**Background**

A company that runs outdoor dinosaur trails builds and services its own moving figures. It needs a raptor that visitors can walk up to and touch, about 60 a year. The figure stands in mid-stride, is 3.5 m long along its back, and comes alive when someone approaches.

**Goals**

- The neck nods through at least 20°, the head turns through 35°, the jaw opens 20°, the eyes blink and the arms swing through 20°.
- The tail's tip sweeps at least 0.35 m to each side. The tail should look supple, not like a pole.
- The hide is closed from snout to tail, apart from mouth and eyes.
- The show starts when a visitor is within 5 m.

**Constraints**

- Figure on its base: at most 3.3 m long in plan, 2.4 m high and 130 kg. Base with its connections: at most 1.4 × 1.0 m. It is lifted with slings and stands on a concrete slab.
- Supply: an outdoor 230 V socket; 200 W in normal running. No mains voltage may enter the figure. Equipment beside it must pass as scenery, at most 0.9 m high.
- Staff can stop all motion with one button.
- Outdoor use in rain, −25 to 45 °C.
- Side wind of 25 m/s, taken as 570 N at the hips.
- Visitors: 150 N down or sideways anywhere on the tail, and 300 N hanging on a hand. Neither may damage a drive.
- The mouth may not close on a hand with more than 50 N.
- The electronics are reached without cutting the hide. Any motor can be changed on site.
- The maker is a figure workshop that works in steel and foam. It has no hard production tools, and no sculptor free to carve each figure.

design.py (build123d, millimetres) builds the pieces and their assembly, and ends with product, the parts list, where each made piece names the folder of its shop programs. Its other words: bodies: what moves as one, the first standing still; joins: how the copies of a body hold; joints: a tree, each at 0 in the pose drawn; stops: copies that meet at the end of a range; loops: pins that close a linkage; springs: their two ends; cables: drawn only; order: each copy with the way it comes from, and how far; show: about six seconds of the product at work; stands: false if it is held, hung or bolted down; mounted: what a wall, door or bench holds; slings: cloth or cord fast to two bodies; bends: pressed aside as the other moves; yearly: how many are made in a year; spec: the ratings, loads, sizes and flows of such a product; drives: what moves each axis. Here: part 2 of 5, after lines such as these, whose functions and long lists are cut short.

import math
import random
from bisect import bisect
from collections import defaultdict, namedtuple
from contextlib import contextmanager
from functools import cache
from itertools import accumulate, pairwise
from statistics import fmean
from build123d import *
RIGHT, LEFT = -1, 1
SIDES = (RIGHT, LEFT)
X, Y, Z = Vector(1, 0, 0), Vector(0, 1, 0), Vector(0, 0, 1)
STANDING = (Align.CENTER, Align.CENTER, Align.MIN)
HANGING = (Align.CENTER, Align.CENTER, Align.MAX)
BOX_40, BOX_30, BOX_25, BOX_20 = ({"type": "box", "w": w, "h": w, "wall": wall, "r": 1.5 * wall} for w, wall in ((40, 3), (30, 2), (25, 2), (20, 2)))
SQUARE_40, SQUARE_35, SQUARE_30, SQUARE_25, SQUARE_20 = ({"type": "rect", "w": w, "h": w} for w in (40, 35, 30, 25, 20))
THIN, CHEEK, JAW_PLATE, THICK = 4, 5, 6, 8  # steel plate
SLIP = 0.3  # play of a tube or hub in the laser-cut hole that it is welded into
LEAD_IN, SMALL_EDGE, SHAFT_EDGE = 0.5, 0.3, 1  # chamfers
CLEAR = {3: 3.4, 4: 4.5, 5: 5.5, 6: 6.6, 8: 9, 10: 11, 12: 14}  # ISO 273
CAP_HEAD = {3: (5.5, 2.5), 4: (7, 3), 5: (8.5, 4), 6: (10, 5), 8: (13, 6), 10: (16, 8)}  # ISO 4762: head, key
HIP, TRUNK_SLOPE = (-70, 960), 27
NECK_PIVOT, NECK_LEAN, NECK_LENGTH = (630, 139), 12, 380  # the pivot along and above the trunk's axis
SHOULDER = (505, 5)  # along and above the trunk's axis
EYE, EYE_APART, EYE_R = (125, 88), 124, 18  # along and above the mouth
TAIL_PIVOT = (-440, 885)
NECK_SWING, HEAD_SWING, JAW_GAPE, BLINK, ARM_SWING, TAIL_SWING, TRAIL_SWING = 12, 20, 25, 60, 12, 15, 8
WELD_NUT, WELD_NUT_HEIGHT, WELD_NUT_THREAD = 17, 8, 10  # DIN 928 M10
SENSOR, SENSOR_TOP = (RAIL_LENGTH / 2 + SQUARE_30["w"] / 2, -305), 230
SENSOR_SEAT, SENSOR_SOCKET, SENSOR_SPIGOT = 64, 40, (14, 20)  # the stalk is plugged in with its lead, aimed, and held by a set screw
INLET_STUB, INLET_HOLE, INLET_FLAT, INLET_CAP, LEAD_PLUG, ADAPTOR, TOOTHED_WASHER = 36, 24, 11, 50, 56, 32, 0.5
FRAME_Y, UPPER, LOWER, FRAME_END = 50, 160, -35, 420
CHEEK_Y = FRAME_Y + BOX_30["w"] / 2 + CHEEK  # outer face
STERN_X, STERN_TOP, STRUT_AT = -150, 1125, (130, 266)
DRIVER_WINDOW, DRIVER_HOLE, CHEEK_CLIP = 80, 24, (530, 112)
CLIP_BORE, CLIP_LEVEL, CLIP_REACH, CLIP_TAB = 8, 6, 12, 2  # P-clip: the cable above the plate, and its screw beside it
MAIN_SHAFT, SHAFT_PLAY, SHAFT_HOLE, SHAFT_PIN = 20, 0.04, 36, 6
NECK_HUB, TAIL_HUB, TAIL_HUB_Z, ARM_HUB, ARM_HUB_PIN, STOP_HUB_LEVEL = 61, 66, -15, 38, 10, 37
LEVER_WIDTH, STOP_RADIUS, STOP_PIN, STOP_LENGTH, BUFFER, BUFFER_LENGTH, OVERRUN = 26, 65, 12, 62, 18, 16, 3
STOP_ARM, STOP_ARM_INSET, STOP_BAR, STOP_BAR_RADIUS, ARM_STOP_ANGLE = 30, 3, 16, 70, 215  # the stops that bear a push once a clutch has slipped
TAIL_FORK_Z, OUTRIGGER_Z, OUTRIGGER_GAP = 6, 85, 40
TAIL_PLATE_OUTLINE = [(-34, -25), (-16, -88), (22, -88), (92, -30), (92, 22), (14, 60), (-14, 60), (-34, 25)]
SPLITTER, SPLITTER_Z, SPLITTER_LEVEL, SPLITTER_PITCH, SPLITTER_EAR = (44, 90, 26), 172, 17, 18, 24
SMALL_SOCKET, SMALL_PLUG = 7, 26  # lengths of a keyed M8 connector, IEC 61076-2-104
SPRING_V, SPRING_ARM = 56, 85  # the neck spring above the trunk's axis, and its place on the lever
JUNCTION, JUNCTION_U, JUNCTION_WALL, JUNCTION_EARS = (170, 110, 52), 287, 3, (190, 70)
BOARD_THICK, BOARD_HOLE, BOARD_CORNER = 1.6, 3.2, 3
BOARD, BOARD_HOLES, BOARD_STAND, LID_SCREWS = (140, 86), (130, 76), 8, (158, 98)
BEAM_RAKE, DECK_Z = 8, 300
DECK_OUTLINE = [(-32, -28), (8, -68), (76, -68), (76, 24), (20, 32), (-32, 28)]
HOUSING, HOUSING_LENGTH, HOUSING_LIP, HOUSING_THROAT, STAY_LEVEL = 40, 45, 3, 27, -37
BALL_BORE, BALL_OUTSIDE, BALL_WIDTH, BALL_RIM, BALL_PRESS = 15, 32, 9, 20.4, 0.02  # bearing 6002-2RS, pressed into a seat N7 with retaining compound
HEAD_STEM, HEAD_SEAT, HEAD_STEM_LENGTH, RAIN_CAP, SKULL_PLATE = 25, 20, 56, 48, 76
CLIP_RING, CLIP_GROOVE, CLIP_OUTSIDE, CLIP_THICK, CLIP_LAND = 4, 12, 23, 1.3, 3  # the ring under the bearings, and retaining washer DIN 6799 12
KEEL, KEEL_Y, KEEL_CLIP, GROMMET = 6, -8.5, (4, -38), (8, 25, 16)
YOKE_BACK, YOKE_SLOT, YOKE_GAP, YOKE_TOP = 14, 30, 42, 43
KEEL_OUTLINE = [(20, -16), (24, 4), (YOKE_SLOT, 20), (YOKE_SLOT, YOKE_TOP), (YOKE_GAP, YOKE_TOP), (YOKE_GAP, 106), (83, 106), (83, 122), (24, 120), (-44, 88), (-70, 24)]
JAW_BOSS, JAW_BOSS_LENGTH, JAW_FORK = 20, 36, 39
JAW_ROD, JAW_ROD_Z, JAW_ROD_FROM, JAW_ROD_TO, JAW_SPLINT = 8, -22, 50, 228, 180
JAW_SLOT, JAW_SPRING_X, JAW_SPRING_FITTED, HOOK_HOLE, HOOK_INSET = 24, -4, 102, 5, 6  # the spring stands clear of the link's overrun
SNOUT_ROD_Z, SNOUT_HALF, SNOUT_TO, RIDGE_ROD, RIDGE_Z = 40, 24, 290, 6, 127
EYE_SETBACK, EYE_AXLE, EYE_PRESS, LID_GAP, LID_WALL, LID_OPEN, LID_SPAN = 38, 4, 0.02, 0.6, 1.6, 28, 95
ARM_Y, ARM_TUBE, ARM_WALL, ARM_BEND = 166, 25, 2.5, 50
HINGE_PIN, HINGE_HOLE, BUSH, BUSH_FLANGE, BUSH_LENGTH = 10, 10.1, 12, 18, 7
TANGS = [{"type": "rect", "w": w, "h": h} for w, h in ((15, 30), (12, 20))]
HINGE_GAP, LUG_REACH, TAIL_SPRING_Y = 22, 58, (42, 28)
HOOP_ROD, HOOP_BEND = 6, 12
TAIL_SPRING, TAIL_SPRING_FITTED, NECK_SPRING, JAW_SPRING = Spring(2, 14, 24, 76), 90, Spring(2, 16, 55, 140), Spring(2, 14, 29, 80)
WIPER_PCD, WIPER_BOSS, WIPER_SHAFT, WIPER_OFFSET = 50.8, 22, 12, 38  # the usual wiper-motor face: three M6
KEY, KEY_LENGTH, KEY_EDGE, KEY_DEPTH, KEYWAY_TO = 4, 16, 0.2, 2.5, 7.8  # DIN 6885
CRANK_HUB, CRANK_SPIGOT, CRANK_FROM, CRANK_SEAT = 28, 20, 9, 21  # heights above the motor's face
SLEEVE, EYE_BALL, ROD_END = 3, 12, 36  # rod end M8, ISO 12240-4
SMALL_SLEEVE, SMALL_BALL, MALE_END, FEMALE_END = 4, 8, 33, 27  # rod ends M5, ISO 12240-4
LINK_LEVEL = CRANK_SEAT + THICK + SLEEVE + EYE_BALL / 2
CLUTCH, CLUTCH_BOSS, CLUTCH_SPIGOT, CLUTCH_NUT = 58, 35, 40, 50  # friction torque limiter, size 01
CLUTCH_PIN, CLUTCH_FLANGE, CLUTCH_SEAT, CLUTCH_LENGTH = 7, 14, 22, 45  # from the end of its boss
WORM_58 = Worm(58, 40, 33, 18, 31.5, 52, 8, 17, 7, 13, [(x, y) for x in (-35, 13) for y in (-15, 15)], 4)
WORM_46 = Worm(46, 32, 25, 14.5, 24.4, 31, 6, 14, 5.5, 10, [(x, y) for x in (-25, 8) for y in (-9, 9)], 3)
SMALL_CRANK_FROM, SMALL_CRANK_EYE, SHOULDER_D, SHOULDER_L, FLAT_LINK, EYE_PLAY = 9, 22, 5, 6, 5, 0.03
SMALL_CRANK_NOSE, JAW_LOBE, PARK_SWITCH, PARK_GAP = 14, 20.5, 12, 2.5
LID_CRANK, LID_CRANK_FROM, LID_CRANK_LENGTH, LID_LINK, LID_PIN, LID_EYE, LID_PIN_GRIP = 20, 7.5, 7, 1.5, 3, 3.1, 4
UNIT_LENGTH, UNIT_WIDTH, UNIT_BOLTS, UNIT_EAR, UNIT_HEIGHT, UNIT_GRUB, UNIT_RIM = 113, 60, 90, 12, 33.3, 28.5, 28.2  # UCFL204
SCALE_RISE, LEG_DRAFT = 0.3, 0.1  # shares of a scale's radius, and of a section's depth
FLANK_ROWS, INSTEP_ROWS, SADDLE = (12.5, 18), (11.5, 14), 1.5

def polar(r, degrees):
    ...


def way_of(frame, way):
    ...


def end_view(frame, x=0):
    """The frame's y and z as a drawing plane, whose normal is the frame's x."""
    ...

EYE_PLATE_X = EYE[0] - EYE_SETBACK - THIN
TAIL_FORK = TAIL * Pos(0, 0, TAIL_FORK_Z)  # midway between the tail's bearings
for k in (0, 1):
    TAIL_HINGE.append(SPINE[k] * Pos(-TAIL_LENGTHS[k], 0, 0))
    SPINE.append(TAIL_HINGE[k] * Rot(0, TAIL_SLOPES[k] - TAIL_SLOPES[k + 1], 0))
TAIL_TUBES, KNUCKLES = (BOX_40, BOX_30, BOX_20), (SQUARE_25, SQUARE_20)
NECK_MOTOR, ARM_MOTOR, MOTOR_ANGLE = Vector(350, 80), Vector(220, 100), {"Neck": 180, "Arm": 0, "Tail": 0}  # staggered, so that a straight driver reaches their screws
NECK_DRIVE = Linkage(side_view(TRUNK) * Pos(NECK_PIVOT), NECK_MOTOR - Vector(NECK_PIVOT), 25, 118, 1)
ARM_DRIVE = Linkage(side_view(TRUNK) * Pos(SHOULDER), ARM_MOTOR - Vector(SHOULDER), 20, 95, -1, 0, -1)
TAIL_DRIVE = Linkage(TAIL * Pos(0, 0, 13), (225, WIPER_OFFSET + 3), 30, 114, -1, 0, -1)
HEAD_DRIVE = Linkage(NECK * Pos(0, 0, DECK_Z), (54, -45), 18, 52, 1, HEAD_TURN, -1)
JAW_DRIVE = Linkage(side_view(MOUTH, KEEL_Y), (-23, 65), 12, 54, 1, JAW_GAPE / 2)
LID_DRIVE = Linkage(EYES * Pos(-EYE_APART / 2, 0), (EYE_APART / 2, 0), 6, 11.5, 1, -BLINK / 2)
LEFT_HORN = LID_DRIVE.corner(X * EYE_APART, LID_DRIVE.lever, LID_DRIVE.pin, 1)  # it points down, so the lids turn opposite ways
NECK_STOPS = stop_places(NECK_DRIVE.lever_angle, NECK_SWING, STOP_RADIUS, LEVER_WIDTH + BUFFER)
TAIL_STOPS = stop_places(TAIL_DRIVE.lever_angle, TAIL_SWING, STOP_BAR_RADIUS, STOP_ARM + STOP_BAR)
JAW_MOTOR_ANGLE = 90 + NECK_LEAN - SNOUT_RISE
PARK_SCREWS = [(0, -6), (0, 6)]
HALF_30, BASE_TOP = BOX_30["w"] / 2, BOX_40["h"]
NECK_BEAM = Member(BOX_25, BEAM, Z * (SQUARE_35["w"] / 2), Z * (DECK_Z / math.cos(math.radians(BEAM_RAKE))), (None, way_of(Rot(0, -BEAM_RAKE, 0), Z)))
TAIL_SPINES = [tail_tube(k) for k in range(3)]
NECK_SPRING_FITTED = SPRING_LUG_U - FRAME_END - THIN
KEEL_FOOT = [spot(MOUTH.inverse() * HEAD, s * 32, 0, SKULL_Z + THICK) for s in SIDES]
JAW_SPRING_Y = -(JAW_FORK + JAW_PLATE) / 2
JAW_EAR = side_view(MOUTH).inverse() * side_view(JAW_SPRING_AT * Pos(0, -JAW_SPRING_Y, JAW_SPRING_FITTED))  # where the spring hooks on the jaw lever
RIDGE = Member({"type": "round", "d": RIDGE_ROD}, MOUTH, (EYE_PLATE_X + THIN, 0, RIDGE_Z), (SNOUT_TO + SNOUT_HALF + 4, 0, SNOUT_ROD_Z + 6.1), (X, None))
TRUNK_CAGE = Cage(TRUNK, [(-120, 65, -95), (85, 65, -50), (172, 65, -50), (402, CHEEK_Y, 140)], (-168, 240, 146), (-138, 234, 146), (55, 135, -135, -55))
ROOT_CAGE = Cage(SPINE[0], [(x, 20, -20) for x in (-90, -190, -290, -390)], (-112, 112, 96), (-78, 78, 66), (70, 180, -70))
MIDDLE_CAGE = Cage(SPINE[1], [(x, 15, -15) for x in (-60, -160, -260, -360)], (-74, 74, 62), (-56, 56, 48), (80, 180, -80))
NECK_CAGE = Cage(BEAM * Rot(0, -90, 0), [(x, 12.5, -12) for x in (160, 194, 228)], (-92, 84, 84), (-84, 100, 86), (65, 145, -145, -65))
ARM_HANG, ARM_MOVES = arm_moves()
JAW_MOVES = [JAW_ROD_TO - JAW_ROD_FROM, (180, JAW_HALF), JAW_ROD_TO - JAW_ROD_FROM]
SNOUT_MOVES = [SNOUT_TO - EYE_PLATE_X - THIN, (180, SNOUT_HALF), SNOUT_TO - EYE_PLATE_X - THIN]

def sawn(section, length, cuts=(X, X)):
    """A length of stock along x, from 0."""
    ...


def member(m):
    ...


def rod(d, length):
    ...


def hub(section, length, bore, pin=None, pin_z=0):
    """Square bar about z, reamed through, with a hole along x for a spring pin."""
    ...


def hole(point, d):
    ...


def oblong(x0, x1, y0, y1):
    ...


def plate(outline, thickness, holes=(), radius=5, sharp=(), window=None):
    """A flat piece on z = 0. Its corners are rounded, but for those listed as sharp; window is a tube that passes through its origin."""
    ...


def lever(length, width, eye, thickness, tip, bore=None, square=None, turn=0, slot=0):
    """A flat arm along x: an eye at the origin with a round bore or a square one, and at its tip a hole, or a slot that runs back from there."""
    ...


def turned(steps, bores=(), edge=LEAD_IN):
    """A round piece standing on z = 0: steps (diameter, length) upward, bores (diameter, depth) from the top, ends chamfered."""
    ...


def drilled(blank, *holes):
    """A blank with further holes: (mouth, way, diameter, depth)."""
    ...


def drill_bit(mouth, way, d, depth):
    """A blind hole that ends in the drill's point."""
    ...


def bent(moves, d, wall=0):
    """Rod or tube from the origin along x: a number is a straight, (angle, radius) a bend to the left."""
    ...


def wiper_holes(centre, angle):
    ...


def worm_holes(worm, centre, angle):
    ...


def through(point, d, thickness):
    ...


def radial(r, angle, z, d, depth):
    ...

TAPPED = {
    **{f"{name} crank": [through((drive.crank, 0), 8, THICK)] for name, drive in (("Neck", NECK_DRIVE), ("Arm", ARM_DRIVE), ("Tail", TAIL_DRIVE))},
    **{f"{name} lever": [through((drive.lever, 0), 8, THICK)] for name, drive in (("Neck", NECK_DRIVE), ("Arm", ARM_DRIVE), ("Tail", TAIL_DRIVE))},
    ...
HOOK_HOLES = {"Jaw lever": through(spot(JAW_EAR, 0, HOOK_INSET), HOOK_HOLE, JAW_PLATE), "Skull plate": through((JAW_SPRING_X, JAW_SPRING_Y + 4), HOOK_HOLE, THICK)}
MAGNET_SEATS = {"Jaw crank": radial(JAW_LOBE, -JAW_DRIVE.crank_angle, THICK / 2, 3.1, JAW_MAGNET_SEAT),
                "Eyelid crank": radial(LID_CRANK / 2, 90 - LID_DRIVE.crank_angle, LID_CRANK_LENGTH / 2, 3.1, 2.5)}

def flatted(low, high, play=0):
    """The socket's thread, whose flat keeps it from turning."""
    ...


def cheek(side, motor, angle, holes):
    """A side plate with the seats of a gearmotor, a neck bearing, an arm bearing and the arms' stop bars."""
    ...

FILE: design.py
def make_right_cheek_plate():
    pins = [hole(Vector(NECK_PIVOT) + p, STOP_PIN + SLIP) for p in NECK_STOPS]
    return drilled(cheek(RIGHT, NECK_MOTOR, MOTOR_ANGLE["Neck"], pins), *TAPPED["Right cheek plate"])


def make_left_cheek_plate():
    """A driver reaches the screws of the neck's gearmotor and crank through its window, and that of the arm lever through a hole."""
    return cheek(LEFT, ARM_MOTOR, MOTOR_ANGLE["Arm"], [hole(NECK_MOTOR, DRIVER_WINDOW), hole(Vector(SHOULDER) + ARM_DRIVE.tip, DRIVER_HOLE)])


def make_tail_bearing_plate():
    holes = [(0, 0, SHAFT_HOLE), *((0, s * UNIT_BOLTS / 2, CLEAR[10]) for s in SIDES), *(hole(p, STOP_BAR + SLIP) for p in TAIL_STOPS)]
    return plate(TAIL_PLATE_OUTLINE, THICK, holes, 10)


def make_tail_motor_bracket():
    """The gearmotor slides in from behind, its boss in the slot."""
    front = STERN_X - HALF_30 - TAIL_PIVOT[0] - TAIL_DRIVE.motor.X
    left, right, slot = FRAME_Y + HALF_30 - TAIL_DRIVE.motor.Y, -FRAME_Y - HALF_30 - TAIL_DRIVE.motor.Y, WIPER_BOSS / 2 + 1
    outline = [(front, right), (front, left), (10, 36), (-26, 36), (-26, slot), (slot, slot), (slot, -slot), (-26, -slot), (-26, -38), (front - 20, right)]
    return plate(outline, THICK, wiper_holes(Vector(), 0), 8, sharp=(0, 1))


def make_spring_anchor():
    return plate(oblong(-HALF_30, HALF_30, LOWER - 10, UPPER + 10), THIN, [(0, SPRING_V + s * 5, 5) for s in SIDES])


def make_box_strap():
    return drilled(plate(oblong(-12, 12, -FRAME_Y - 10, FRAME_Y + 10), CHEEK), *TAPPED["Box strap"])


def make_stop_pin():
    return rod(STOP_PIN, STOP_LENGTH)


def make_stop_bar():
    return rod(STOP_BAR, 2 * CHEEK_Y)


def make_trunk_hoop_a():
    return bent(TRUNK_CAGE.hoop_moves(0), HOOP_ROD)


def make_trunk_hoop_b():
    return bent(TRUNK_CAGE.hoop_moves(1), HOOP_ROD)


def make_trunk_hoop_c():
    return bent(TRUNK_CAGE.hoop_moves(2), HOOP_ROD)


def make_trunk_hoop_d():
    return bent(TRUNK_CAGE.hoop_moves(3), HOOP_ROD)


def make_tail_root_hoop_a():
    return bent(ROOT_CAGE.hoop_moves(0), HOOP_ROD)


def make_tail_root_hoop_b():
    return bent(ROOT_CAGE.hoop_moves(1), HOOP_ROD)


def make_tail_root_hoop_c():
    return bent(ROOT_CAGE.hoop_moves(2), HOOP_ROD)


def make_tail_root_hoop_d():
    return bent(ROOT_CAGE.hoop_moves(3), HOOP_ROD)


def make_tail_middle_hoop_a():
    return bent(MIDDLE_CAGE.hoop_moves(0), HOOP_ROD)


def make_tail_middle_hoop_b():
    return bent(MIDDLE_CAGE.hoop_moves(1), HOOP_ROD)


def make_tail_middle_hoop_c():
    return bent(MIDDLE_CAGE.hoop_moves(2), HOOP_ROD)


def make_tail_middle_hoop_d():
    return bent(MIDDLE_CAGE.hoop_moves(3), HOOP_ROD)


def make_neck_hoop_a():
    return bent(NECK_CAGE.hoop_moves(0), HOOP_ROD)


def make_neck_hoop_b():
    return bent(NECK_CAGE.hoop_moves(1), HOOP_ROD)


def make_neck_hoop_c():
    return bent(NECK_CAGE.hoop_moves(2), HOOP_ROD)


def make_trunk_stringer():
    return rod(HOOP_ROD, TRUNK_CAGE.stringer_length)


def make_tail_root_stringer():
    return rod(HOOP_ROD, ROOT_CAGE.stringer_length)


def make_tail_middle_stringer():
    return rod(HOOP_ROD, MIDDLE_CAGE.stringer_length)


def make_neck_stringer():
    return rod(HOOP_ROD, NECK_CAGE.stringer_length)


# ---------------------------------------------------------------- the three main drives
CRANK_HUB_STEPS = [(CRANK_HUB, CRANK_SEAT - CRANK_FROM), (CRANK_SPIGOT, THICK)]
CRANK_HUB_LENGTH = CRANK_SEAT - CRANK_FROM + THICK
LINK_Y = CHEEK_Y - LINK_LEVEL
LEVER_Y = LINK_Y - EYE_BALL / 2 - SLEEVE  # the outer faces of the neck's and the arms' levers
TAIL_CLUTCH = TAIL_DRIVE.frame.position.Z - TAIL_FORK.position.Z + CRANK_SEAT + THICK + CLUTCH_SEAT  # the ends of the clutches' bosses, along their shafts
ARM_CLUTCH = THICK - LEVER_Y + CLUTCH_SEAT
Shaft = namedtuple("Shaft", "d length pin pins")  # pins: where the cross holes lie, from its middle
NECK_SHAFT = Shaft(MAIN_SHAFT - SHAFT_PLAY, 2 * CHEEK_Y, SHAFT_PIN, [-15])
TAIL_SHAFT = Shaft(MAIN_SHAFT - SHAFT_PLAY, 210, SHAFT_PIN, [TAIL_HUB_Z - TAIL_FORK_Z, TAIL_CLUTCH - CLUTCH_PIN])
CROSS_SHAFT = Shaft(MAIN_SHAFT - SHAFT_PLAY, 2 * ARM_Y + ARM_HUB, SHAFT_PIN, [STOP_HUB_LEVEL - ARM_HUB_PIN, ARM_CLUTCH - CLUTCH_PIN, *(s * (ARM_Y + ARM_HUB_PIN) for s in SIDES)])
Hub = namedtuple("Hub", "section length bore pin pin_z")
HUBS = {"Neck hub": Hub(SQUARE_35, NECK_HUB, MAIN_SHAFT, SHAFT_PIN, NECK_SHAFT.pins[0]),
        "Tail hub": Hub(SQUARE_40, TAIL_HUB, MAIN_SHAFT, SHAFT_PIN, 0),
        "Shoulder hub": Hub(SQUARE_35, ARM_HUB, MAIN_SHAFT, SHAFT_PIN, ARM_HUB_PIN)}


def cross_holes(s):
    return [radial(s.d / 2, 0, s.length / 2 + z, s.pin, s.d) for z in s.pins]


def shaft(s):
    return drilled(turned([(s.d, s.length)], edge=SHAFT_EDGE), *cross_holes(s))


def main_crank(drive):
    return lever(drive.crank, 22, 34, THICK, 8, bore=CRANK_SPIGOT + SLIP)


def make_crank_hub():
    with BuildPart() as boss:
        add(turned(CRANK_HUB_STEPS, [(WIPER_SHAFT, CRANK_HUB_LENGTH)]))
        Box(KEYWAY_TO, KEY, CRANK_HUB_LENGTH, align=(Align.MIN, Align.CENTER, Align.MIN), mode=Mode.SUBTRACT)
    return drilled(boss.part, *TAPPED["Crank hub"])


def make_neck_crank():
    return main_crank(NECK_DRIVE)


def make_arm_crank():
    return main_crank(ARM_DRIVE)


def make_tail_crank():
    return main_crank(TAIL_DRIVE)


def make_neck_lever():
    return lever(NECK_DRIVE.lever, LEVER_WIDTH, 66, THICK, 8, square=SQUARE_35, turn=NECK_LEAN - BEAM_RAKE - TRUNK_SLOPE - NECK_DRIVE.lever_angle)


def clutch_lever(drive):
    """Its eye is the driving disc of a torque limiter, and lies between the two linings."""
    return lever(drive.lever, LEVER_WIDTH, CLUTCH + 4, THICK, 8, bore=CLUTCH_SPIGOT + SLIP)


def make_arm_lever():
    return clutch_lever(ARM_DRIVE)


def make_tail_lever():
    return clutch_lever(TAIL_DRIVE)


def make_shoulder_stop_arm():
    return lever(STOP_BAR_RADIUS - 2, STOP_ARM, 66, THICK, None, square=SQUARE_35, turn=ARM_HANG - TRUNK_SLOPE - ARM_STOP_ANGLE)


def make_tail_stop_arm():
    return lever(STOP_BAR_RADIUS - 2, STOP_ARM, 74, THICK, None, square=SQUARE_40, turn=-TAIL_DRIVE.lever_angle)


def make_neck_hub():
    return hub(*HUBS["Neck hub"])


def make_tail_hub():
    return hub(*HUBS["Tail hub"])


def make_neck_shaft():
    return shaft(NECK_SHAFT)


def make_tail_shaft():
    return shaft(TAIL_SHAFT)


def make_arm_shaft():
    return shaft(CROSS_SHAFT)


def make_shoulder_hub():
    return hub(*HUBS["Shoulder hub"])


def make_arm_tube():
    return bent(ARM_MOVES, ARM_TUBE, ARM_WALL)


def coil(spring, fitted):
    # Drawn as the tube that its coils fill; a hook at each end goes through the hole in its lug
    return turned([(spring.outer, fitted)], [(spring.outer - 2 * spring.wire, fitted)], edge=0)


def make_neck_spring():
    return coil(NECK_SPRING, NECK_SPRING_FITTED)


def make_spring_lug():
    lever_face = LINK_LEVEL + EYE_BALL / 2 + SLEEVE + THICK - CHEEK_Y
    return plate(oblong(lever_face, 9, -12, 12), THIN, [(0, 0, 5)], sharp=(0, 3))


# ---------------------------------------------------------------- neck and head
HEAD_SHOULDER = SMALL_CRANK_FROM + THICK - THIN  # it squares the lever for welding
HEAD_GROOVE = HEAD_STEM_LENGTH + HOUSING_LENGTH - HOUSING_LIP + CLIP_RING + 0.1  # with the end play
HEAD_SHAFT_STEPS = [(HEAD_STEM, HEAD_STEM_LENGTH - HEAD_SHOULDER), (HEAD_SEAT, HEAD_SHOULDER), (BALL_BORE, math.ceil(HEAD_GROOVE + CLIP_THICK + CLIP_LAND) - HEAD_STEM_LENGTH)]
HOUSING_BORES = [(BALL_OUTSIDE - BALL_PRESS, HOUSING_LENGTH - HOUSING_LIP), (HOUSING_THROAT, HOUSING_LENGTH)]
BEARING_SPACER = (20, 15.5, HOUSING_LENGTH - HOUSING_LIP - 2 * BALL_WIDTH)  # outside, bore, length
LID_FACE = LID_CRANK_FROM + LID_CRANK_LENGTH  # the front of the crank and of the right lid's horn
LID_LAYER = LID_LINK + 0.2


def make_neck_beam():
    return member(NECK_BEAM)


def make_neck_deck():
    return plate(DECK_OUTLINE, THIN, [(0, 0, HOUSING + SLIP), *worm_holes(WORM_58, HEAD_DRIVE.motor, 0)], 10)


def make_housing_stay():
    """A saddle and a fork, which tie the foot of the bearing housing to the neck beam."""
    edge, fork, rake = HOUSING / 2, (BOX_25["w"] + SLIP) / 2, math.radians(BEAM_RAKE)
    back = round((DECK_Z + STAY_LEVEL) * math.tan(rake) - fork / math.cos(rake), 1)
    front = back + BOX_25["w"]
    outline = [(12, -edge), (front, -edge), (front, -fork), (back, -fork), (back, fork), (front, fork), (front, edge), (12, edge)]
    return plate(outline, THIN, [(0, 0, HOUSING + SLIP)], 2, sharp=(0, 3, 4, 7))


def make_head_bearing_housing():
    with BuildPart() as housing:
        add(turned([(HOUSING, HOUSING_LENGTH)], HOUSING_BORES))
        chamfer(housing.edges().group_by(Axis.Z)[-1].sort_by(SortBy.RADIUS)[0], LEAD_IN)
    return housing.part


def make_bearing_spacer():
    outside, bore, length = BEARING_SPACER
    return turned([(outside, length)], [(bore, length)], edge=SMALL_EDGE)


def make_head_shaft():
    return carved(turned(HEAD_SHAFT_STEPS), less=[Pos(0, 0, HEAD_GROOVE) * stack((HEAD_SEAT, 0, CLIP_THICK + 0.05), bore=CLIP_GROOVE)])


def make_head_lever():
    """Its wide eye is a roof over the bearings."""
    return lever(HEAD_DRIVE.lever, 16, RAIN_CAP, THICK, 5, bore=HEAD_SEAT + SLIP)


def small_crank(drive, *holes):
    return drilled(lever(drive.crank, SMALL_CRANK_NOSE, SMALL_CRANK_EYE, THICK, None, bore=WORM_58.shaft), *holes)


def make_head_crank():
    return small_crank(HEAD_DRIVE, *TAPPED["Head crank"])


def make_jaw_crank():
    """A second lobe carries the magnet close past the park switch."""
    with BuildPart() as crank:
        add(small_crank(JAW_DRIVE))
        with BuildSketch():
            tip = polar(JAW_LOBE - SMALL_CRANK_NOSE / 2, -JAW_DRIVE.crank_angle)
            SlotCenterPoint(tip / 2, tip, SMALL_CRANK_NOSE)
            Circle(WORM_58.shaft / 2 + 1, mode=Mode.SUBTRACT)
        extrude(amount=THICK)
    return carved(drilled(crank.part, *TAPPED["Jaw crank"]), less=[drill_bit(*MAGNET_SEATS["Jaw crank"])])


def make_jaw_link():
    """It only pulls the jaw open. A spring shuts the jaw, and on a hand in the mouth the slot runs on over the pin."""
    return lever(JAW_DRIVE.link - SLIP / 2, 15, 15, FLAT_LINK, SHOULDER_D + SLIP, bore=SHOULDER_D + EYE_PLAY, slot=JAW_SLOT)


def make_jaw_spring():
    return coil(JAW_SPRING, JAW_SPRING_FITTED)


def make_skull_plate():
    return drilled(plate(oblong(-SKULL_PLATE / 2, SKULL_PLATE / 2, JAW_SPRING_Y - 2, 18), THICK, radius=10), HOOK_HOLES["Skull plate"])


def make_skull_keel():
    outline = [*((p.X, p.Z) for p in KEEL_FOOT), *KEEL_OUTLINE]
    holes = [(0, 0, JAW_BOSS + SLIP), GROMMET, (-34, -26, 34), *worm_holes(WORM_58, JAW_DRIVE.motor, JAW_MOTOR_ANGLE)]
    return drilled(plate(outline, KEEL, holes, sharp=(0, 1, 5, 6, 8, 9)), *TAPPED["Skull keel"])


def make_skull_yoke():
    """It straddles the keel, and reaches round the eyelid gearmotor to back both ends of the snout rod."""
    outer, inner, left, right = SNOUT_HALF + 6, SNOUT_HALF - 6, KEEL_Y + SLIP / 2, KEEL_Y - KEEL - SLIP / 2
    outline = [(YOKE_BACK, -outer), (EYE_PLATE_X, -outer), (EYE_PLATE_X, -inner), (YOKE_GAP, -inner), (YOKE_GAP, inner), (EYE_PLATE_X, inner), (EYE_PLATE_X, outer),
               (YOKE_BACK, outer), (YOKE_BACK, left), (YOKE_SLOT, left), (YOKE_SLOT, right), (YOKE_BACK, right)]
    return plate(outline, KEEL, radius=4, sharp=(1, 2, 5, 6, 8, 9, 10, 11))


def make_jaw_boss():
    return turned([(JAW_BOSS, JAW_BOSS_LENGTH)], [(BUSH, JAW_BOSS_LENGTH)])


def make_eye_plate():
    half = [(SNOUT_HALF + 8, SNOUT_ROD_Z - EYE[1] - 6), (SNOUT_HALF + 12, -16), (EYE_APART / 2 + 6, -7), (EYE_APART / 2 + 6, 6), (26, 22), (10, 44)]
    holes = [*((s * EYE_APART / 2, 0, EYE_AXLE - EYE_PRESS) for s in SIDES), *worm_holes(WORM_46, Vector(), 90)]
    return drilled(plate(half + [(-x, y) for x, y in reversed(half)], THIN, holes, 4), *TAPPED["Eye plate"])


def make_snout_rod():
    return bent(SNOUT_MOVES, JAW_ROD)


def make_snout_ridge():
    return member(RIDGE)


def jaw_side(tail=None):
    """A side of the jaw's fork, with a splint along the rod; the right one runs on backward as the lever, with an ear for the spring."""
    with BuildPart() as side:
        with BuildSketch():
            Circle(13)
            knee = Vector(JAW_ROD_FROM - 15, JAW_ROD_Z)
            for a, b in [(Vector(), knee), (knee, knee + X * 50), *([(Vector(), tail)] if tail else [])]:
                SlotCenterPoint((a + b) / 2, b, 18)
            SlotCenterPoint(((knee.X + JAW_SPLINT) / 2, JAW_ROD_Z), (JAW_SPLINT, JAW_ROD_Z), JAW_ROD)
            if tail:
                with Locations(JAW_EAR):
                    RectangleRounded(16, 14, 2, align=(Align.CENTER, Align.MIN))
            Circle(HINGE_HOLE / 2, mode=Mode.SUBTRACT)
        extrude(amount=JAW_PLATE)
    return side.part


def make_jaw_lever():
    return drilled(jaw_side(JAW_DRIVE.tip), *TAPPED["Jaw lever"], HOOK_HOLES["Jaw lever"])


def make_jaw_side():
    return jaw_side()


def make_jaw_rod():
    return bent(JAW_MOVES, JAW_ROD)


LID_PIN_SEAT = through((LID_DRIVE.crank, 0), LID_PIN, LID_CRANK_LENGTH)
CRANK_PIN_STEPS, HORN_PIN_STEPS = ([(6, 1.5), (LID_PIN + fit, layers * LID_LAYER + 0.1 + LID_PIN_GRIP)] for layers, fit in ((2, 0.02), (1, -0.05)))


def make_eyelid_crank():
    disc = turned([(LID_CRANK, LID_CRANK_LENGTH)], [(WORM_46.shaft, LID_CRANK_LENGTH)], edge=SMALL_EDGE)
    return carved(drilled(disc, *TAPPED["Eyelid crank"], LID_PIN_SEAT), less=[drill_bit(*MAGNET_SEATS["Eyelid crank"])])


def make_eyelid_link():
    return lever(LID_DRIVE.link, 7, 7, LID_LINK, LID_EYE, bore=LID_EYE)


def make_eyelid_crank_pin():
    return turned(CRANK_PIN_STEPS, edge=SMALL_EDGE)


def make_eyelid_horn_pin():
    return turned(HORN_PIN_STEPS, edge=SMALL_EDGE)


def eyelid(start, horn, face):
    """A lune round the eye, which lies at the origin, on a hub along -z with a horn for the link."""
    inner, back = EYE_R + LID_GAP, 0.3 - EYE_SETBACK
    with BuildPart() as lid:
        with BuildSketch(Plane.XZ.rotated((0, 0, start))):
            Circle(inner + LID_WALL)
            Circle(inner, mode=Mode.SUBTRACT)
            with Locations((3, 0)):
                Rectangle(2 * inner, 4 * inner, align=(Align.MIN, Align.CENTER), mode=Mode.INTERSECT)
        revolve(axis=Axis.Z, revolution_arc=LID_SPAN)
        with Locations((0, 0, back)):
            Cylinder(4.5, -back - EYE_R - 0.2, align=STANDING)
        with BuildSketch(Plane.XY.offset(back)):
            SlotCenterPoint(polar(LID_DRIVE.lever / 2, horn), polar(LID_DRIVE.lever, horn), 8)
            with Locations(polar(LID_DRIVE.lever, horn)):
                Circle(LID_PIN / 2, mode=Mode.SUBTRACT)
        extrude(amount=face - THIN - 0.3)
        Cylinder(EYE_AXLE / 2 + 0.1, EYE_SETBACK, align=HANGING, mode=Mode.SUBTRACT)
    return lid.part


def make_right_eyelid():
    return eyelid(180 - LID_OPEN - LID_SPAN, LID_DRIVE.lever_angle, LID_FACE)


def make_left_eyelid():
    return eyelid(LID_OPEN, LEFT_HORN, LID_FACE + LID_LAYER)


def make_eye():
    with BuildPart() as eye:
        Sphere(EYE_R)
        with Locations((0, 0, -4)):
            Cylinder(EYE_AXLE / 2 + 0.05, EYE_R, align=HANGING, mode=Mode.SUBTRACT)
    return eye.part


# ---------------------------------------------------------------- tail
def make_tail_root_tube():
    return member(TAIL_SPINES[0])


def make_tail_middle_tube():
    return member(TAIL_SPINES[1])


def make_tail_tip_tube():
    return member(TAIL_SPINES[2])


def make_hinge_lug():
    return plate([(-14, -14), (14, -14), (LUG_REACH, -7), (LUG_REACH, 7), (14, 14), (-14, 14)], THIN, [(0, 0, HINGE_HOLE)], 6)


def knuckle_length(k):
    return TAIL_TUBES[k]["h"] - 2.5  # less two bush flanges and the end play


def make_middle_knuckle():
    return hub(KNUCKLES[0], knuckle_length(0), BUSH)


def make_tip_knuckle():
    return hub(KNUCKLES[1], knuckle_length(1), BUSH)


def stop_tang(k):
    """It reaches into the tube ahead, and meets its wall at the end of the swing."""
    swing, room = math.radians(TRAIL_SWING), TAIL_TUBES[k]["w"] / 2 - TAIL_TUBES[k]["wall"]
    return sawn(TANGS[k], math.floor((room - TANGS[k]["w"] / 2 * math.cos(swing)) / math.sin(swing) - KNUCKLES[k]["w"] / 2))


def make_middle_stop_tang():
    return stop_tang(0)


def make_tip_stop_tang():
    return stop_tang(1)


def spring_bar(k, window=None):
    half, high = TAIL_SPRING_Y[k] + 8, TAIL_TUBES[k]["h"] / 2 + (5 if window else -1.5)
    waist = TAIL_TUBES[k]["w"] / 2 + 4
    outline = [(-half, -8), (-waist, -high), (waist, -high), (half, -8), (half, 8), (waist, high), (-waist, high), (-half, 8)]
    return plate(outline if high > 10 else oblong(-half, half, -high, high), THIN, [(s * TAIL_SPRING_Y[k], 0, 5) for s in SIDES], 3, window=window)


def make_root_spring_collar():
    return spring_bar(0, TAIL_TUBES[0])


def make_middle_spring_bar():
    return spring_bar(0)


def make_middle_spring_collar():
    return spring_bar(1, TAIL_TUBES[1])


def make_tip_spring_bar():
    return spring_bar(1)


def make_tail_spring():
    return coil(TAIL_SPRING, TAIL_SPRING_FITTED)


# ---------------------------------------------------------------- bought parts
def stack(*layers, bore=0):
    """Round and hexagonal layers about z: (diameter, from, to), or (across flats, from, to, 6)."""
    with BuildPart() as part:
        for size, z0, z1, *sides in layers:
            with BuildSketch(Plane.XY.offset(z0)):
                if sides:
                    RegularPolygon(size / 2, 6, major_radius=False)
                else:
                    Circle(size / 2)
            extrude(amount=z1 - z0)
        if bore:
            Hole(bore / 2)
    return part.part


def socketed(blank, key, top, depth):
    with BuildPart() as screw:
        add(blank)
        with BuildSketch(Plane.XY.offset(top)):
            RegularPolygon(key / 2, 6, major_radius=False)
        extrude(amount=-depth, mode=Mode.SUBTRACT)
    return screw.part


def cap_screw(d, length):
    head, key = CAP_HEAD[d]
    return socketed(stack((d, -length, 0), (head, 0, d)), key, d, 0.55 * d)


def set_screw(d, length):
    with BuildPart() as screw:
        Cylinder(d / 2, length, align=HANGING)
        chamfer(screw.edges().sort_by(Axis.Z)[0], 0.12 * d)
    return socketed(screw.part, d / 2, 0, 2)


def make_flange_screw():
    return cap_screw(10, 25)


def make_link_screw():
    return cap_screw(8, 25)


def make_screw_m6():
    return cap_screw(6, 12)


def make_screw_m4():
    return cap_screw(4, 8)


def make_screw_m3():
    return cap_screw(3, 8)


def make_tail_motor_screw():
    return cap_screw(6, 16)


def make_head_motor_screw():
    return cap_screw(4, 8)


def make_jaw_motor_screw():
    with BuildPart() as screw:
        with BuildSketch(Plane.XZ):
            with BuildLine():
                Polyline((1.6, 2.2), (0, 2.2), (0, -10), (2, -10), (2, 0), (3.8, 0), (3.8, 0.3))
                RadiusArc((1.6, 2.2), (3.8, 0.3), 4.4)
            make_face()
        revolve(axis=Axis.Z)
    return socketed(screw.part, 2.5, 2.2, 1.3)


def make_eyelid_motor_screw():
    return cap_screw(3, 8)


def make_switch_screw():
    return cap_screw(3, 16)


def make_set_screw_m6():
    return set_screw(6, 8)


def make_set_screw_m4():
    return set_screw(4, 8)


def make_set_screw_m3():
    return set_screw(3, 6)


def make_bearing_bolt():
    return stack((10, -35, 0), (16, 0, 6.4, 6))


def make_bearing_locknut():
    return stack((16, 0, 8.4, 6), (15, 8.4, 11.4), bore=10)


def make_weld_nut():
    """Square, with no pilot collar: it seats over the flange's clearance hole."""
    with BuildPart() as nut:
        with BuildSketch():
            Rectangle(WELD_NUT, WELD_NUT)
        extrude(amount=WELD_NUT_HEIGHT)
        Hole(WELD_NUT_THREAD / 2)
    return nut.part


def make_jam_nut():
    return stack((13, 0, 4, 6), bore=8)


def make_link_sleeve():
    return stack((11, 0, SLEEVE), bore=8.2)


def make_head_link_screw():
    return cap_screw(5, 20)


def make_small_jam_nut():
    return stack((8, 0, 2.5, 6), bore=5)


def make_small_link_sleeve():
    return stack((7.5, 0, SMALL_SLEEVE), bore=5.2)


def make_shaft_washer():
    return stack((20, 0, CLIP_RING), bore=BALL_BORE + 0.2)


def make_retaining_washer():
    """It is open toward +x."""
    with BuildPart() as washer:
        add(stack((CLIP_OUTSIDE, 0, CLIP_THICK), bore=CLIP_GROOVE))
        Box(CLIP_OUTSIDE, 10.45, CLIP_THICK, align=(Align.MIN, Align.CENTER, Align.MIN), mode=Mode.SUBTRACT)
    return washer.part


def make_toothed_washer():
    return stack((8, 0, TOOTHED_WASHER), bore=4.3)


def make_pin_washer():
    return stack((20, 0, 2), bore=10.5)


def stud_length(drive):
    return 5 * round((drive.link - 2 * ROD_END + 26) / 5)


def make_neck_link_rod():
    return stack((8, -stud_length(NECK_DRIVE), 0))


def make_arm_link_rod():
    return stack((8, -stud_length(ARM_DRIVE), 0))


def make_tail_link_rod():
    return stack((8, -stud_length(TAIL_DRIVE), 0))


def make_spring_pin_6():
    return stack((6, -17.5, 17.5), bore=3.6)


def make_clutch_hub():
    """Boss, flange with its lining, and the spigot on which the lever slips; the boss comes cross-drilled."""
    layers = (CLUTCH_BOSS, 0, CLUTCH_FLANGE), (CLUTCH, CLUTCH_FLANGE, CLUTCH_SEAT), (CLUTCH_SPIGOT, CLUTCH_SEAT, CLUTCH_LENGTH)
    return drilled(stack(*layers, bore=MAIN_SHAFT), radial(CLUTCH_BOSS / 2, 0, CLUTCH_PIN, SHAFT_PIN, CLUTCH_BOSS))

def make_clutch_nut():
    """The second lining, its pressure ring and the disc springs, under the nut that sets the torque."""
    return stack((CLUTCH, 0, 8), (CLUTCH_NUT, 8, CLUTCH_LENGTH - CLUTCH_SEAT - THICK, 6), bore=CLUTCH_SPIGOT)


def key_blank():
    with BuildPart() as key:
        with BuildSketch():
            SlotOverall(KEY_LENGTH, KEY)
        extrude(amount=KEY)
    return key.part


def make_crank_key():
    with BuildPart() as key:
        add(key_blank())
        chamfer(key.faces().sort_by(Axis.Z)[0].edges() + key.faces().sort_by(Axis.Z)[-1].edges(), KEY_EDGE)
    return key.part


def make_stop_buffer():
    return stack((BUFFER, 0, BUFFER_LENGTH), bore=STOP_PIN + 0.1)


def make_eye_axle():
    return turned([(EYE_AXLE, 36)], edge=0.4)


def make_park_magnet():
    return stack((3, 0, 2))


def make_flanged_bush():
    return stack((BUSH, 1 - BUSH_LENGTH, 0), (BUSH_FLANGE, 0, 1), bore=HINGE_PIN + 0.04)


CLEVIS = {"Middle hinge pin": 55, "Tip hinge pin": 45, "Jaw hinge pin": 60}
CLEVIS_HOLE = 4.5  # from the pin's end, ISO 2341


def clevis_pin(length):
    return drilled(stack((HINGE_PIN - 0.03, -length, 0), (18, 0, 4)), radial(HINGE_PIN, 0, CLEVIS_HOLE - length, 3.2, 2 * HINGE_PIN))


def make_middle_hinge_pin():
    return clevis_pin(CLEVIS["Middle hinge pin"])


def make_tip_hinge_pin():
    return clevis_pin(CLEVIS["Tip hinge pin"])


def make_jaw_hinge_pin():
    return clevis_pin(CLEVIS["Jaw hinge pin"])


def make_split_pin():
    """Its legs are spread behind the pin, which lies at the origin."""
    with BuildPart() as pin:
        Cylinder(1.4, 14)
        with Locations((0, 0, 8.6)):
            Cylinder(2.9, 2.6, rotation=(90, 0, 0))
            Cylinder(1.4, 2.8, rotation=(90, 0, 0), mode=Mode.SUBTRACT)
        with Locations(*(Pos(0, 0, -6.2) * Rot(0, s * 60, 0) for s in SIDES)):
            Box(1.3, 2.4, 8, align=HANGING)
    return pin.part


def rod_end(eye, width, seat, *shank):
    """The ball's bore runs along z, and the shank along x."""
    with BuildPart() as body:
        Cylinder(eye / 2, width)
        with Locations(Plane.YZ):
            add(stack(*shank))
        Sphere(seat / 2 + 0.03, mode=Mode.SUBTRACT)
    return body.part


def eye_ball(d, width, bore):
    with BuildPart() as ball:
        Sphere(d / 2)
        Box(d + 1, d + 1, width, mode=Mode.INTERSECT)
        Hole(bore / 2)
    return ball.part


def make_rod_end():
    return drilled(rod_end(22, 9, 15.88, (12.5, 9.5, ROD_END), (14, ROD_END - 5, ROD_END, 6)), (X * ROD_END, -X, 8, 16))


def make_rod_end_ball():
    return eye_ball(15.88, EYE_BALL, 8)


def make_male_rod_end():
    return rod_end(18, 6, 11.11, (5, 8, MALE_END))


def make_male_rod_end_ball():
    return eye_ball(11.11, SMALL_BALL, 5)


def make_female_rod_end():
    return drilled(rod_end(16, 6, 11.11, (8.8, 6.5, FEMALE_END), (9, FEMALE_END - 4, FEMALE_END, 6)), (X * FEMALE_END, -X, 5, 11))


def make_female_rod_end_ball():
    return eye_ball(11.11, SMALL_BALL, 5)


def make_bearing_unit_20():
    """Oval flanged bearing unit, with the insert's outer ring; its back lies on z = 0."""
    ear = (UNIT_LENGTH - UNIT_BOLTS) / 2
    flank = math.degrees(math.acos((UNIT_WIDTH - 2 * ear) / UNIT_BOLTS))
    a, b = polar(UNIT_WIDTH / 2, flank), polar(ear, flank) + X * (UNIT_BOLTS / 2)
    with BuildPart() as housing:
        with BuildSketch():
            Polygon((b.X, b.Y), (a.X, a.Y), (-a.X, a.Y), (-b.X, b.Y), (-b.X, -b.Y), (-a.X, -a.Y), (a.X, -a.Y), (b.X, -b.Y), align=None)
            Circle(UNIT_WIDTH / 2)
            with GridLocations(UNIT_BOLTS, 0, 2, 1):
                Circle(ear)
                Circle(6, mode=Mode.SUBTRACT)
        extrude(amount=UNIT_EAR)
        Cylinder(28, 25.5, align=STANDING)
        Cylinder(25, 6.5, align=STANDING, mode=Mode.SUBTRACT)
        with Locations((0, 0, 23.5)):
            Cylinder(21, 2, align=STANDING, mode=Mode.SUBTRACT)
        Hole(UNIT_RIM / 2 + 0.05)
    return housing.part


GRUB_HOLE = radial(UNIT_RIM / 2, 90, UNIT_GRUB, 6, (UNIT_RIM - MAIN_SHAFT) / 2 + 0.8)


def make_bearing_ring_20():
    return drilled(stack((UNIT_RIM, 2.3, UNIT_HEIGHT), bore=MAIN_SHAFT), GRUB_HOLE)


def make_head_bearing_outer_ring():
    return stack((BALL_OUTSIDE, 0, BALL_WIDTH), bore=BALL_RIM + 0.2)


def make_head_bearing_inner_ring():
    return stack((BALL_RIM, 0, BALL_WIDTH), bore=BALL_BORE)


WIPER_THREADS = [(polar(WIPER_PCD / 2, a), -Z, 6, 10) for a in (0, 120, 240)]
KEY_SEAT = end_view(Pos(0, 0, CRANK_FROM + CRANK_HUB_LENGTH / 2), WIPER_SHAFT / 2 - KEY_DEPTH) * Rot(0, 0, 90)
WIPER_PLUG = Vector(14, 47, -30)


def wiper_motor():
    """Worm gearmotor of the wiper type: its three feet lie on z = 0, and the can points along +x."""
    with BuildPart() as motor:
        add(stack((70, -45, -40), (84, -40, -8), (WIPER_BOSS, -8, 7)))
        with PolarLocations(WIPER_PCD / 2, 3):
            Cylinder(7, 8, align=HANGING)
        with Locations(Pos(0, -WIPER_OFFSET, -31) * Rot(0, 90, 0)):
            add(stack((26, -34, 52), (60, 52, 158), (24, 158, 165)))
        with Locations(WIPER_PLUG):
            Box(24, 16, 14, align=(Align.MAX, Align.CENTER, Align.CENTER))  # sealed two-pole plug
        with Locations((0, 0, -36)):
            Cylinder(WIPER_SHAFT / 2 + 0.05, 50, align=STANDING, mode=Mode.SUBTRACT)
    return drilled(motor.part, *WIPER_THREADS)


def output_shaft(d, inside, out, seat):
    """With the seat of its key or set screw."""
    with BuildPart() as output:
        add(stack((d - 0.02, -inside, out)))
        chamfer(output.edges().sort_by(Axis.Z)[-1], 0.4)
        add(seat, mode=Mode.SUBTRACT)
    return output.part


def worm_plug(worm):
    return Vector(worm.end - worm.length - worm.can_length - 5, 0, -worm.height / 2)


def worm_threads(worm):
    return [(Vector(p), -Z, worm.screw, worm.screw + 2) for p in worm.holes]


def worm_motor(worm):
    """Small worm gearmotor: its face lies on z = 0, and the can points along -x."""
    with BuildPart() as motor:
        with Locations((worm.end - worm.length / 2, 0)):
            Box(worm.length, worm.width, worm.height, align=HANGING)
        fillet(motor.edges().filter_by(Axis.Z), 3)
        Cylinder(worm.boss / 2, 1, align=STANDING)
        with Locations(Pos(worm_plug(worm)) * Rot(0, 90, 0)):
            add(stack((12, 0, 5), (worm.can, 5, worm.can_length + 5)))
        Hole(worm.shaft / 2 + 0.05)
    return drilled(motor.part, *worm_threads(worm))


def wiper_shaft():
    return output_shaft(WIPER_SHAFT, 35.9, 28, KEY_SEAT * key_blank())


def worm_shaft(worm):
    return output_shaft(worm.shaft, worm.height, worm.out, Pos(-worm.flat, 0, 3) * Box(worm.shaft, worm.shaft, worm.out, align=STANDING))


def make_neck_gearmotor():
    return wiper_motor()


def make_neck_gearmotor_shaft():
    return wiper_shaft()


def make_arm_gearmotor():
    return wiper_motor()


def make_arm_gearmotor_shaft():
    return wiper_shaft()


def make_tail_gearmotor():
    return wiper_motor()


def make_tail_gearmotor_shaft():
    return wiper_shaft()


def make_head_gearmotor():
    return worm_motor(WORM_58)


def make_head_gearmotor_shaft():
    return worm_shaft(WORM_58)


def make_jaw_gearmotor():
    return worm_motor(WORM_58)


def make_jaw_gearmotor_shaft():
    return worm_shaft(WORM_58)


def make_eyelid_gearmotor():
    return worm_motor(WORM_46)


def make_eyelid_gearmotor_shaft():
    return worm_shaft(WORM_46)


def make_park_switch():
    with BuildPart() as switch:
        Box(PARK_SWITCH, 22, PARK_SWITCH, align=STANDING)
        fillet(switch.edges().filter_by(Axis.Z), 2)
        with Locations(*PARK_SCREWS):
            Hole(CLEAR[3] / 2)
    return switch.part


def grid(size):
    return [(x * size[0] / 2, y * size[1] / 2) for x in SIDES for y in SIDES]


GLAND_Z = 34
GLANDS = [Plane((x, s * JUNCTION[1] / 2, GLAND_Z), x_dir=X, z_dir=Y * s).location for x, s in ((-48, -1), (-12, -1), (40, -1), (-12, 1), (40, 1))]
JUNCTION_THREADS = [*((Vector(p) + Z * BOARD_STAND, -Z, 3, 7) for p in grid(BOARD_HOLES)), *((Vector(p) + Z * JUNCTION[2], -Z, 4, 8) for p in grid(LID_SCREWS))]


def make_junction_box():
    length, width, depth = JUNCTION
    with BuildPart() as box:
        Box(length, width, depth, align=STANDING)
        fillet(box.edges().filter_by(Axis.Z), 6)
        offset(amount=-JUNCTION_WALL, openings=box.faces().sort_by(Axis.Z)[-1])
        Box(JUNCTION_EARS[0] + 14, JUNCTION_EARS[1] + 16, JUNCTION_WALL, align=STANDING)
        with Locations(*grid(LID_SCREWS)):
            Cylinder(5.5, depth, align=STANDING)
        with Locations(*grid(BOARD_HOLES)):
            Cylinder(3.5, BOARD_STAND, align=STANDING)
        with Locations(*grid(JUNCTION_EARS)):
            Hole(CLEAR[4] / 2)
    return drilled(box.part, *JUNCTION_THREADS, *((g.position, way_of(g, -Z), 16.2, JUNCTION_WALL) for g in GLANDS))


def make_junction_box_lid():
    return plate(oblong(-JUNCTION[0] / 2, JUNCTION[0] / 2, -JUNCTION[1] / 2, JUNCTION[1] / 2), JUNCTION_WALL, [hole(p, CLEAR[4]) for p in grid(LID_SCREWS)], 6)


def make_motion_board():
    return plate(oblong(-BOARD[0] / 2, BOARD[0] / 2, -BOARD[1] / 2, BOARD[1] / 2), BOARD_THICK, [hole(p, BOARD_HOLE) for p in grid(BOARD_HOLES)], BOARD_CORNER)


OUTLETS = [Plane((k * SPLITTER_PITCH, SPLITTER[0] / 2, SPLITTER_LEVEL), x_dir=X, z_dir=Y).location for k in range(-2, 3)]


def make_harness_splitter():
    length, width, height = SPLITTER
    with BuildPart() as splitter:
        Box(width, length, height, align=STANDING)
        Box(SPLITTER_EAR, JUNCTION_EARS[1] + 14, 4, align=STANDING)
        with GridLocations(0, JUNCTION_EARS[1], 1, 2):
            Hole(CLEAR[4] / 2)
        with Locations(*OUTLETS):
            Cylinder(4, SMALL_SOCKET, align=STANDING)
    return splitter.part


def make_small_plug():
    return drilled(stack((10, 1, 11), (8.5, 11, 20), (6, 20, SMALL_PLUG), bore=4), (Vector(), Z, 8, SMALL_SOCKET))


def make_mains_plug():
    with BuildPart() as plug:
        Box(100, 52, 44, align=(Align.MIN, Align.CENTER, Align.MIN))
        fillet(plug.edges().filter_by(Axis.Z), 12)
        with Locations((72, 0)):
            add(stack((36, 44, 62)))
            with GridLocations(19, 0, 2, 1):  # CEE 7/7
                add(stack((4.8, 62, 81)))
    return plug.part


def make_cable_gland():
    return stack((16, -9, 0), (20, 0, 5, 6), (17, 5, 10), (20, 10, 19, 6), (16, 19, 22), bore=10)


def make_grommet():
    """It is pushed in until its lip springs out behind the plate."""
    return stack((GROMMET[2] + 1.2, -1.5, 0), (GROMMET[2], 0, KEEL), (GROMMET[2] + 5, KEEL, KEEL + 2), bore=11)


def make_cable_clip():
    """The cable runs along y."""
    with BuildPart() as clip:
        Box(CLIP_REACH + 5, 10, CLIP_TAB, align=(Align.MIN, Align.CENTER, Align.MIN))
        with Locations(Pos(0, 0, CLIP_LEVEL) * Rot(90, 0, 0)):
            Cylinder(CLIP_LEVEL - 0.1, 10)
            Hole(CLIP_BORE / 2)
        with Locations((CLIP_REACH, 0)):
            Hole(CLEAR[4] / 2)
    return clip.part


def make_gland_nut():
    return stack((22, 0, 5, 6), bore=16)


def make_base_socket():
    return carved(flatted(-20, 0), stack((32, 0, 3), (INLET_HOLE, 3, 14)))


def make_socket_cap():
    """It seals the back of the socket; its gland has one hole for the harness and one for the sensor's lead."""
    return drilled(stack((32, 0, INLET_CAP - 14), (27, INLET_CAP - 14, INLET_CAP, 6)), (Vector(), Z, INLET_HOLE, INLET_CAP - 18))


def make_socket_nut():
    return stack((28, 0, 5, 6), bore=24)


def make_lead_plug():
    return drilled(stack((30, 3, 22), (26, 22, LEAD_PLUG)), (Vector(), Z, INLET_HOLE, 15), (Z * LEAD_PLUG, -Z, 20, 12))


def make_conduit_adaptor():
    return stack((20, -10, 0), (30, 0, 8, 6), (34, 8, ADAPTOR), bore=14)


def make_infrared_sensor():
    """A mushroom head on a stalk, whose spigot ends in the socket for its lead."""
    top, spigot, low = SENSOR_TOP - SENSOR_SEAT, SENSOR_SPIGOT[0] / 2 - 0.05, -SENSOR_SPIGOT[1]
    with BuildPart() as sensor:
        with BuildSketch(Plane.XZ) as half:
            Polygon((0, low - SMALL_SOCKET), (4, low - SMALL_SOCKET), (4, low), (spigot, low), (spigot, 0), (9, 0),
                    (9, top - 84), (21, top - 68), (23, top - 40), (32, top - 40), (32, top - 26), (14, top), (0, top), align=None)
            fillet([v for v in half.vertices() if v.X > 0 and v.Y > top - 30], 14)
        revolve(axis=Axis.Z)
    return sensor.part


def make_shoulder_screw():
    return socketed(stack((4, -8, -2), (3, -2, 0), (SHOULDER_D - 0.02, 0, SHOULDER_L), (9, SHOULDER_L, SHOULDER_L + 4)), 2.5, SHOULDER_L + 4, 2)


def make_earth_tag():
    with BuildPart() as tag:
        add(stack((8.5, 0, 0.8), bore=4.3))
        with Locations((8, 0)):
            Box(10, 4, 0.8, align=STANDING)
        with Locations((16, 0, 2.5)):
            Cylinder(2.45, 10.5, rotation=(0, 90, 0))
    return tag.part


# ---------------------------------------------------------------- sculpting
class Sculpt:
    """The right half (y <= 0) of a limb, lofted through rows. s counts rows along it, t runs from back (0) to belly (1)."""

    def __init__(self, rows, swells=(), folds=(), draft=0.0, crest=(0, 0, 0)):
        self.rows, self.swells, self.folds, self.draft, self.crest = rows, swells, folds, draft, crest
        self.steps = [math.hypot((math.dist(a[:2], b[:2]) + math.dist(a[2:4], b[2:4])) / 2, (a[4] - b[4]) / 2) for a, b in pairwise(rows)]
        rates = [[(v - u) / step for u, v in zip(a, b)] for (a, b), step in zip(pairwise(rows), self.steps)]
        self.slopes = [rates[0], *([(p + q) / 2 for p, q in zip(a, b)] for a, b in pairwise(rates)), rates[-1]]

    def plain(self, s, t):
        k = max(0, min(int(s), len(self.steps) - 1))
        f, step = s - k, self.steps[k]
        x0, z0, x1, z1, half, full = ((1 + 2 * f) * (1 - f) ** 2 * a + f * (1 - f) ** 2 * step * p + f * f * (3 - 2 * f) * b + f * f * (f - 1) * step * q
                                      for a, b, p, q in zip(self.rows[k], self.rows[k + 1], self.slopes[k], self.slopes[k + 1]))
        up, out = math.cos(math.pi * t), math.sin(math.pi * t) * (t not in (0, 1))
        reach = (abs(up) ** full + abs(out) ** full) ** (-1 / full)
        share = (1 - up * reach * (1 - self.draft * abs(out))) / 2
        return Vector(x0 + (x1 - x0) * share, -half * out * reach, z0 + (z1 - z0) * share)

    def spot(self, s, t, lift=0.0, rim=False):
        """A point of the skin, raised by its swells and by lift. Points of a rim stay in their section's plane."""
        point = self.plain(s, t)
        round_it = self.plain(s, t + 0.005) - self.plain(s, t - 0.005)
        along = (self.plain(s, 1) - self.plain(s, 0)).cross(Vector(0, 1, 0)) if rim else self.plain(s + 0.01, t) - point
        x, y, z = point
        for (x0, z0), (x1, z1), spread, height, *aside in self.swells:
            f = max(0, min(1, ((x - x0) * (x1 - x0) + (z - z0) * (z1 - z0)) / ((x1 - x0) ** 2 + (z1 - z0) ** 2)))
            away = math.hypot(x - x0 - f * (x1 - x0), z - z0 - f * (z1 - z0), y + aside[0] if aside else 0)
            lift += height * math.exp(-(away / spread) ** 2)
        x, y, z = point + round_it.cross(along).normalized() * lift
        return x, 0 if t in (0, 1) else y, z

    def unscaled(self, first, last, count, lift=SADDLE):
        """The closed half between two rows, smooth; the usual lift is half the height of its scales."""
        rims = [[self.spot(first + (last - first) * i / count, k / count, lift, rim=True) for k in range(count + 1)] for i in range(count + 1)]
        return [rims[0][::-1], rims[-1], [rim[0] for rim in rims] + [rim[-1] for rim in reversed(rims)],
                *(trio for a, b in pairwise(rims) for k in range(count) for trio in ([a[k], a[k + 1], b[k + 1]], [a[k], b[k + 1], b[k]]))]

    def fold(self, s, t):
        return sum(depth * min(1, (1 if t0 == 0 else 8 * (t - t0)), (1 if t1 == 1 else 8 * (t1 - t)))
                   for s0, s1, t0, t1, depth in self.folds if s0 <= s <= s1 and t0 <= t <= t1)

    def girth(self, s):
        return [0, *accumulate((b - a).length for a, b in pairwise(self.plain(s, k / 24) for k in range(25)))]

    def rings(self, first, last, pitch, dice):
        """The middles (s, t, ring) of the scales. They get smaller where the limb is thin."""
        size = lambda s: max(0.62 * pitch, min(pitch, self.girth(s)[-1] / 11))
        stations = [first]
        while stations[-1] < last:
            s = stations[-1]
            for _ in range(4):
                s += 0.22 * size(min(s, last)) / self.steps[min(int(s), len(self.steps) - 1)]
            stations.append(s)
        stations = [first + (s - first) * (last - first) / (stations[-1] - first) for s in stations]
        rings = []
        for i, s in enumerate(stations):
            run, inner = self.girth(s), 0 < i < len(stations) - 1
            count = max(3, round(run[-1] / size(s)))
            ring = [(s, 0, i)]
            for k in range(1, count + i % 2):
                way = (k - i % 2 / 2 + dice.uniform(-0.15, 0.15)) * run[-1] / count
                j = bisect(run, way) - 1
                t = (j + (way - run[j]) / (run[j + 1] - run[j])) / 24
                stray = dice.uniform(-0.2, 0.2) * (stations[i + 1] - s) if inner and not self.fold(s, t) else 0
                ring.append((s + stray, t, i))
            rings.append([*ring, (s, 1, i)])
        return rings

    def facets(self, pitch, first=0, last=None, sink=0, every=2):
        """The closed half: each scale is a low boss of five to seven sides, and in a fold zone one ring in every few is sunk.
        With sink, the same face lies so far under the skin."""
        dice = random.Random(pitch)
        rings = self.rings(first, last or len(self.steps), pitch, dice)
        ends = (0, len(rings) - 1)
        sunk = {m: self.fold(*m[:2]) * (m[2] % every == 0 or m[2] in ends) for ring in rings for m in ring}
        corner, around = {}, defaultdict(list)
        for low, high in pairwise(rings):
            i = j = 0
            while i < len(low) - 1 or j < len(high) - 1:
                if j == len(high) - 1 or i < len(low) - 1 and low[i][1] + low[i + 1][1] < high[j][1] + high[j + 1][1]:
                    trio, i = (low[i], low[i + 1], high[j]), i + 1
                else:
                    trio, j = (low[i], high[j + 1], high[j]), j + 1
                point = self.spot(fmean(m[0] for m in trio), fmean(m[1] for m in trio), -fmean(sunk[m] for m in trio) * 0.6 - sink)
                for a, b in pairwise((*trio, trio[0])):
                    corner[a, b] = point
                    around[a].append(point)
        peak = {}
        for m, points in around.items():
            level = self.spot(*m[:2], -sink)
            rise = min(math.dist(level, p) for p in points) * SCALE_RISE * dice.uniform(0.6, 1.3) * (m[2] not in ends and not self.fold(*m[:2]))
            if 0 < m[1] < 1:
                rise *= min(1, 7 * min(m[1], 1 - m[1]))  # flatter toward the parting, for draft
            elif m[1] == 0 and m[2] % 2 and m[2] not in ends and self.crest[0] < m[0] < self.crest[1]:
                rise += self.crest[2]
            peak[m] = self.spot(*m[:2], rise - sunk[m] - sink, rim=m[2] in ends)
        facets = [[peak[m] for m in reversed(rings[0])], [peak[m] for m in rings[-1]],
                  [peak[ring[0]] for ring in rings] + [peak[ring[-1]] for ring in reversed(rings)]]
        for (a, b), point in corner.items():
            crease = (b, a) not in corner or a[2] == b[2] and self.fold(*a[:2]) and self.fold(*b[:2])
            facets.append([peak[a], peak[b] if crease else corner[b, a], point])
        return facets


def digit(knuckles, height=1.0):
    """The Sculpt of a finger or toe through its knuckles."""
    rows = []
    for k, (x, z, r) in enumerate(knuckles):
        (x0, z0, _), (x1, z1, _) = knuckles[max(k - 1, 0)], knuckles[min(k + 1, len(knuckles) - 1)]
        way = Vector(x1 - x0, z1 - z0).normalized() * r
        rows.append((x - way.Y, z + way.X, x + way.Y, z - way.X, r * height, 2.2 if height == 1 else 1.8))
    return Sculpt(rows, folds=[(1, len(rows), 0, 1, 2)])


def closed(facets):
    return Solid(Shell([Face(Wire.make_polygon(corners)) for corners in facets]))
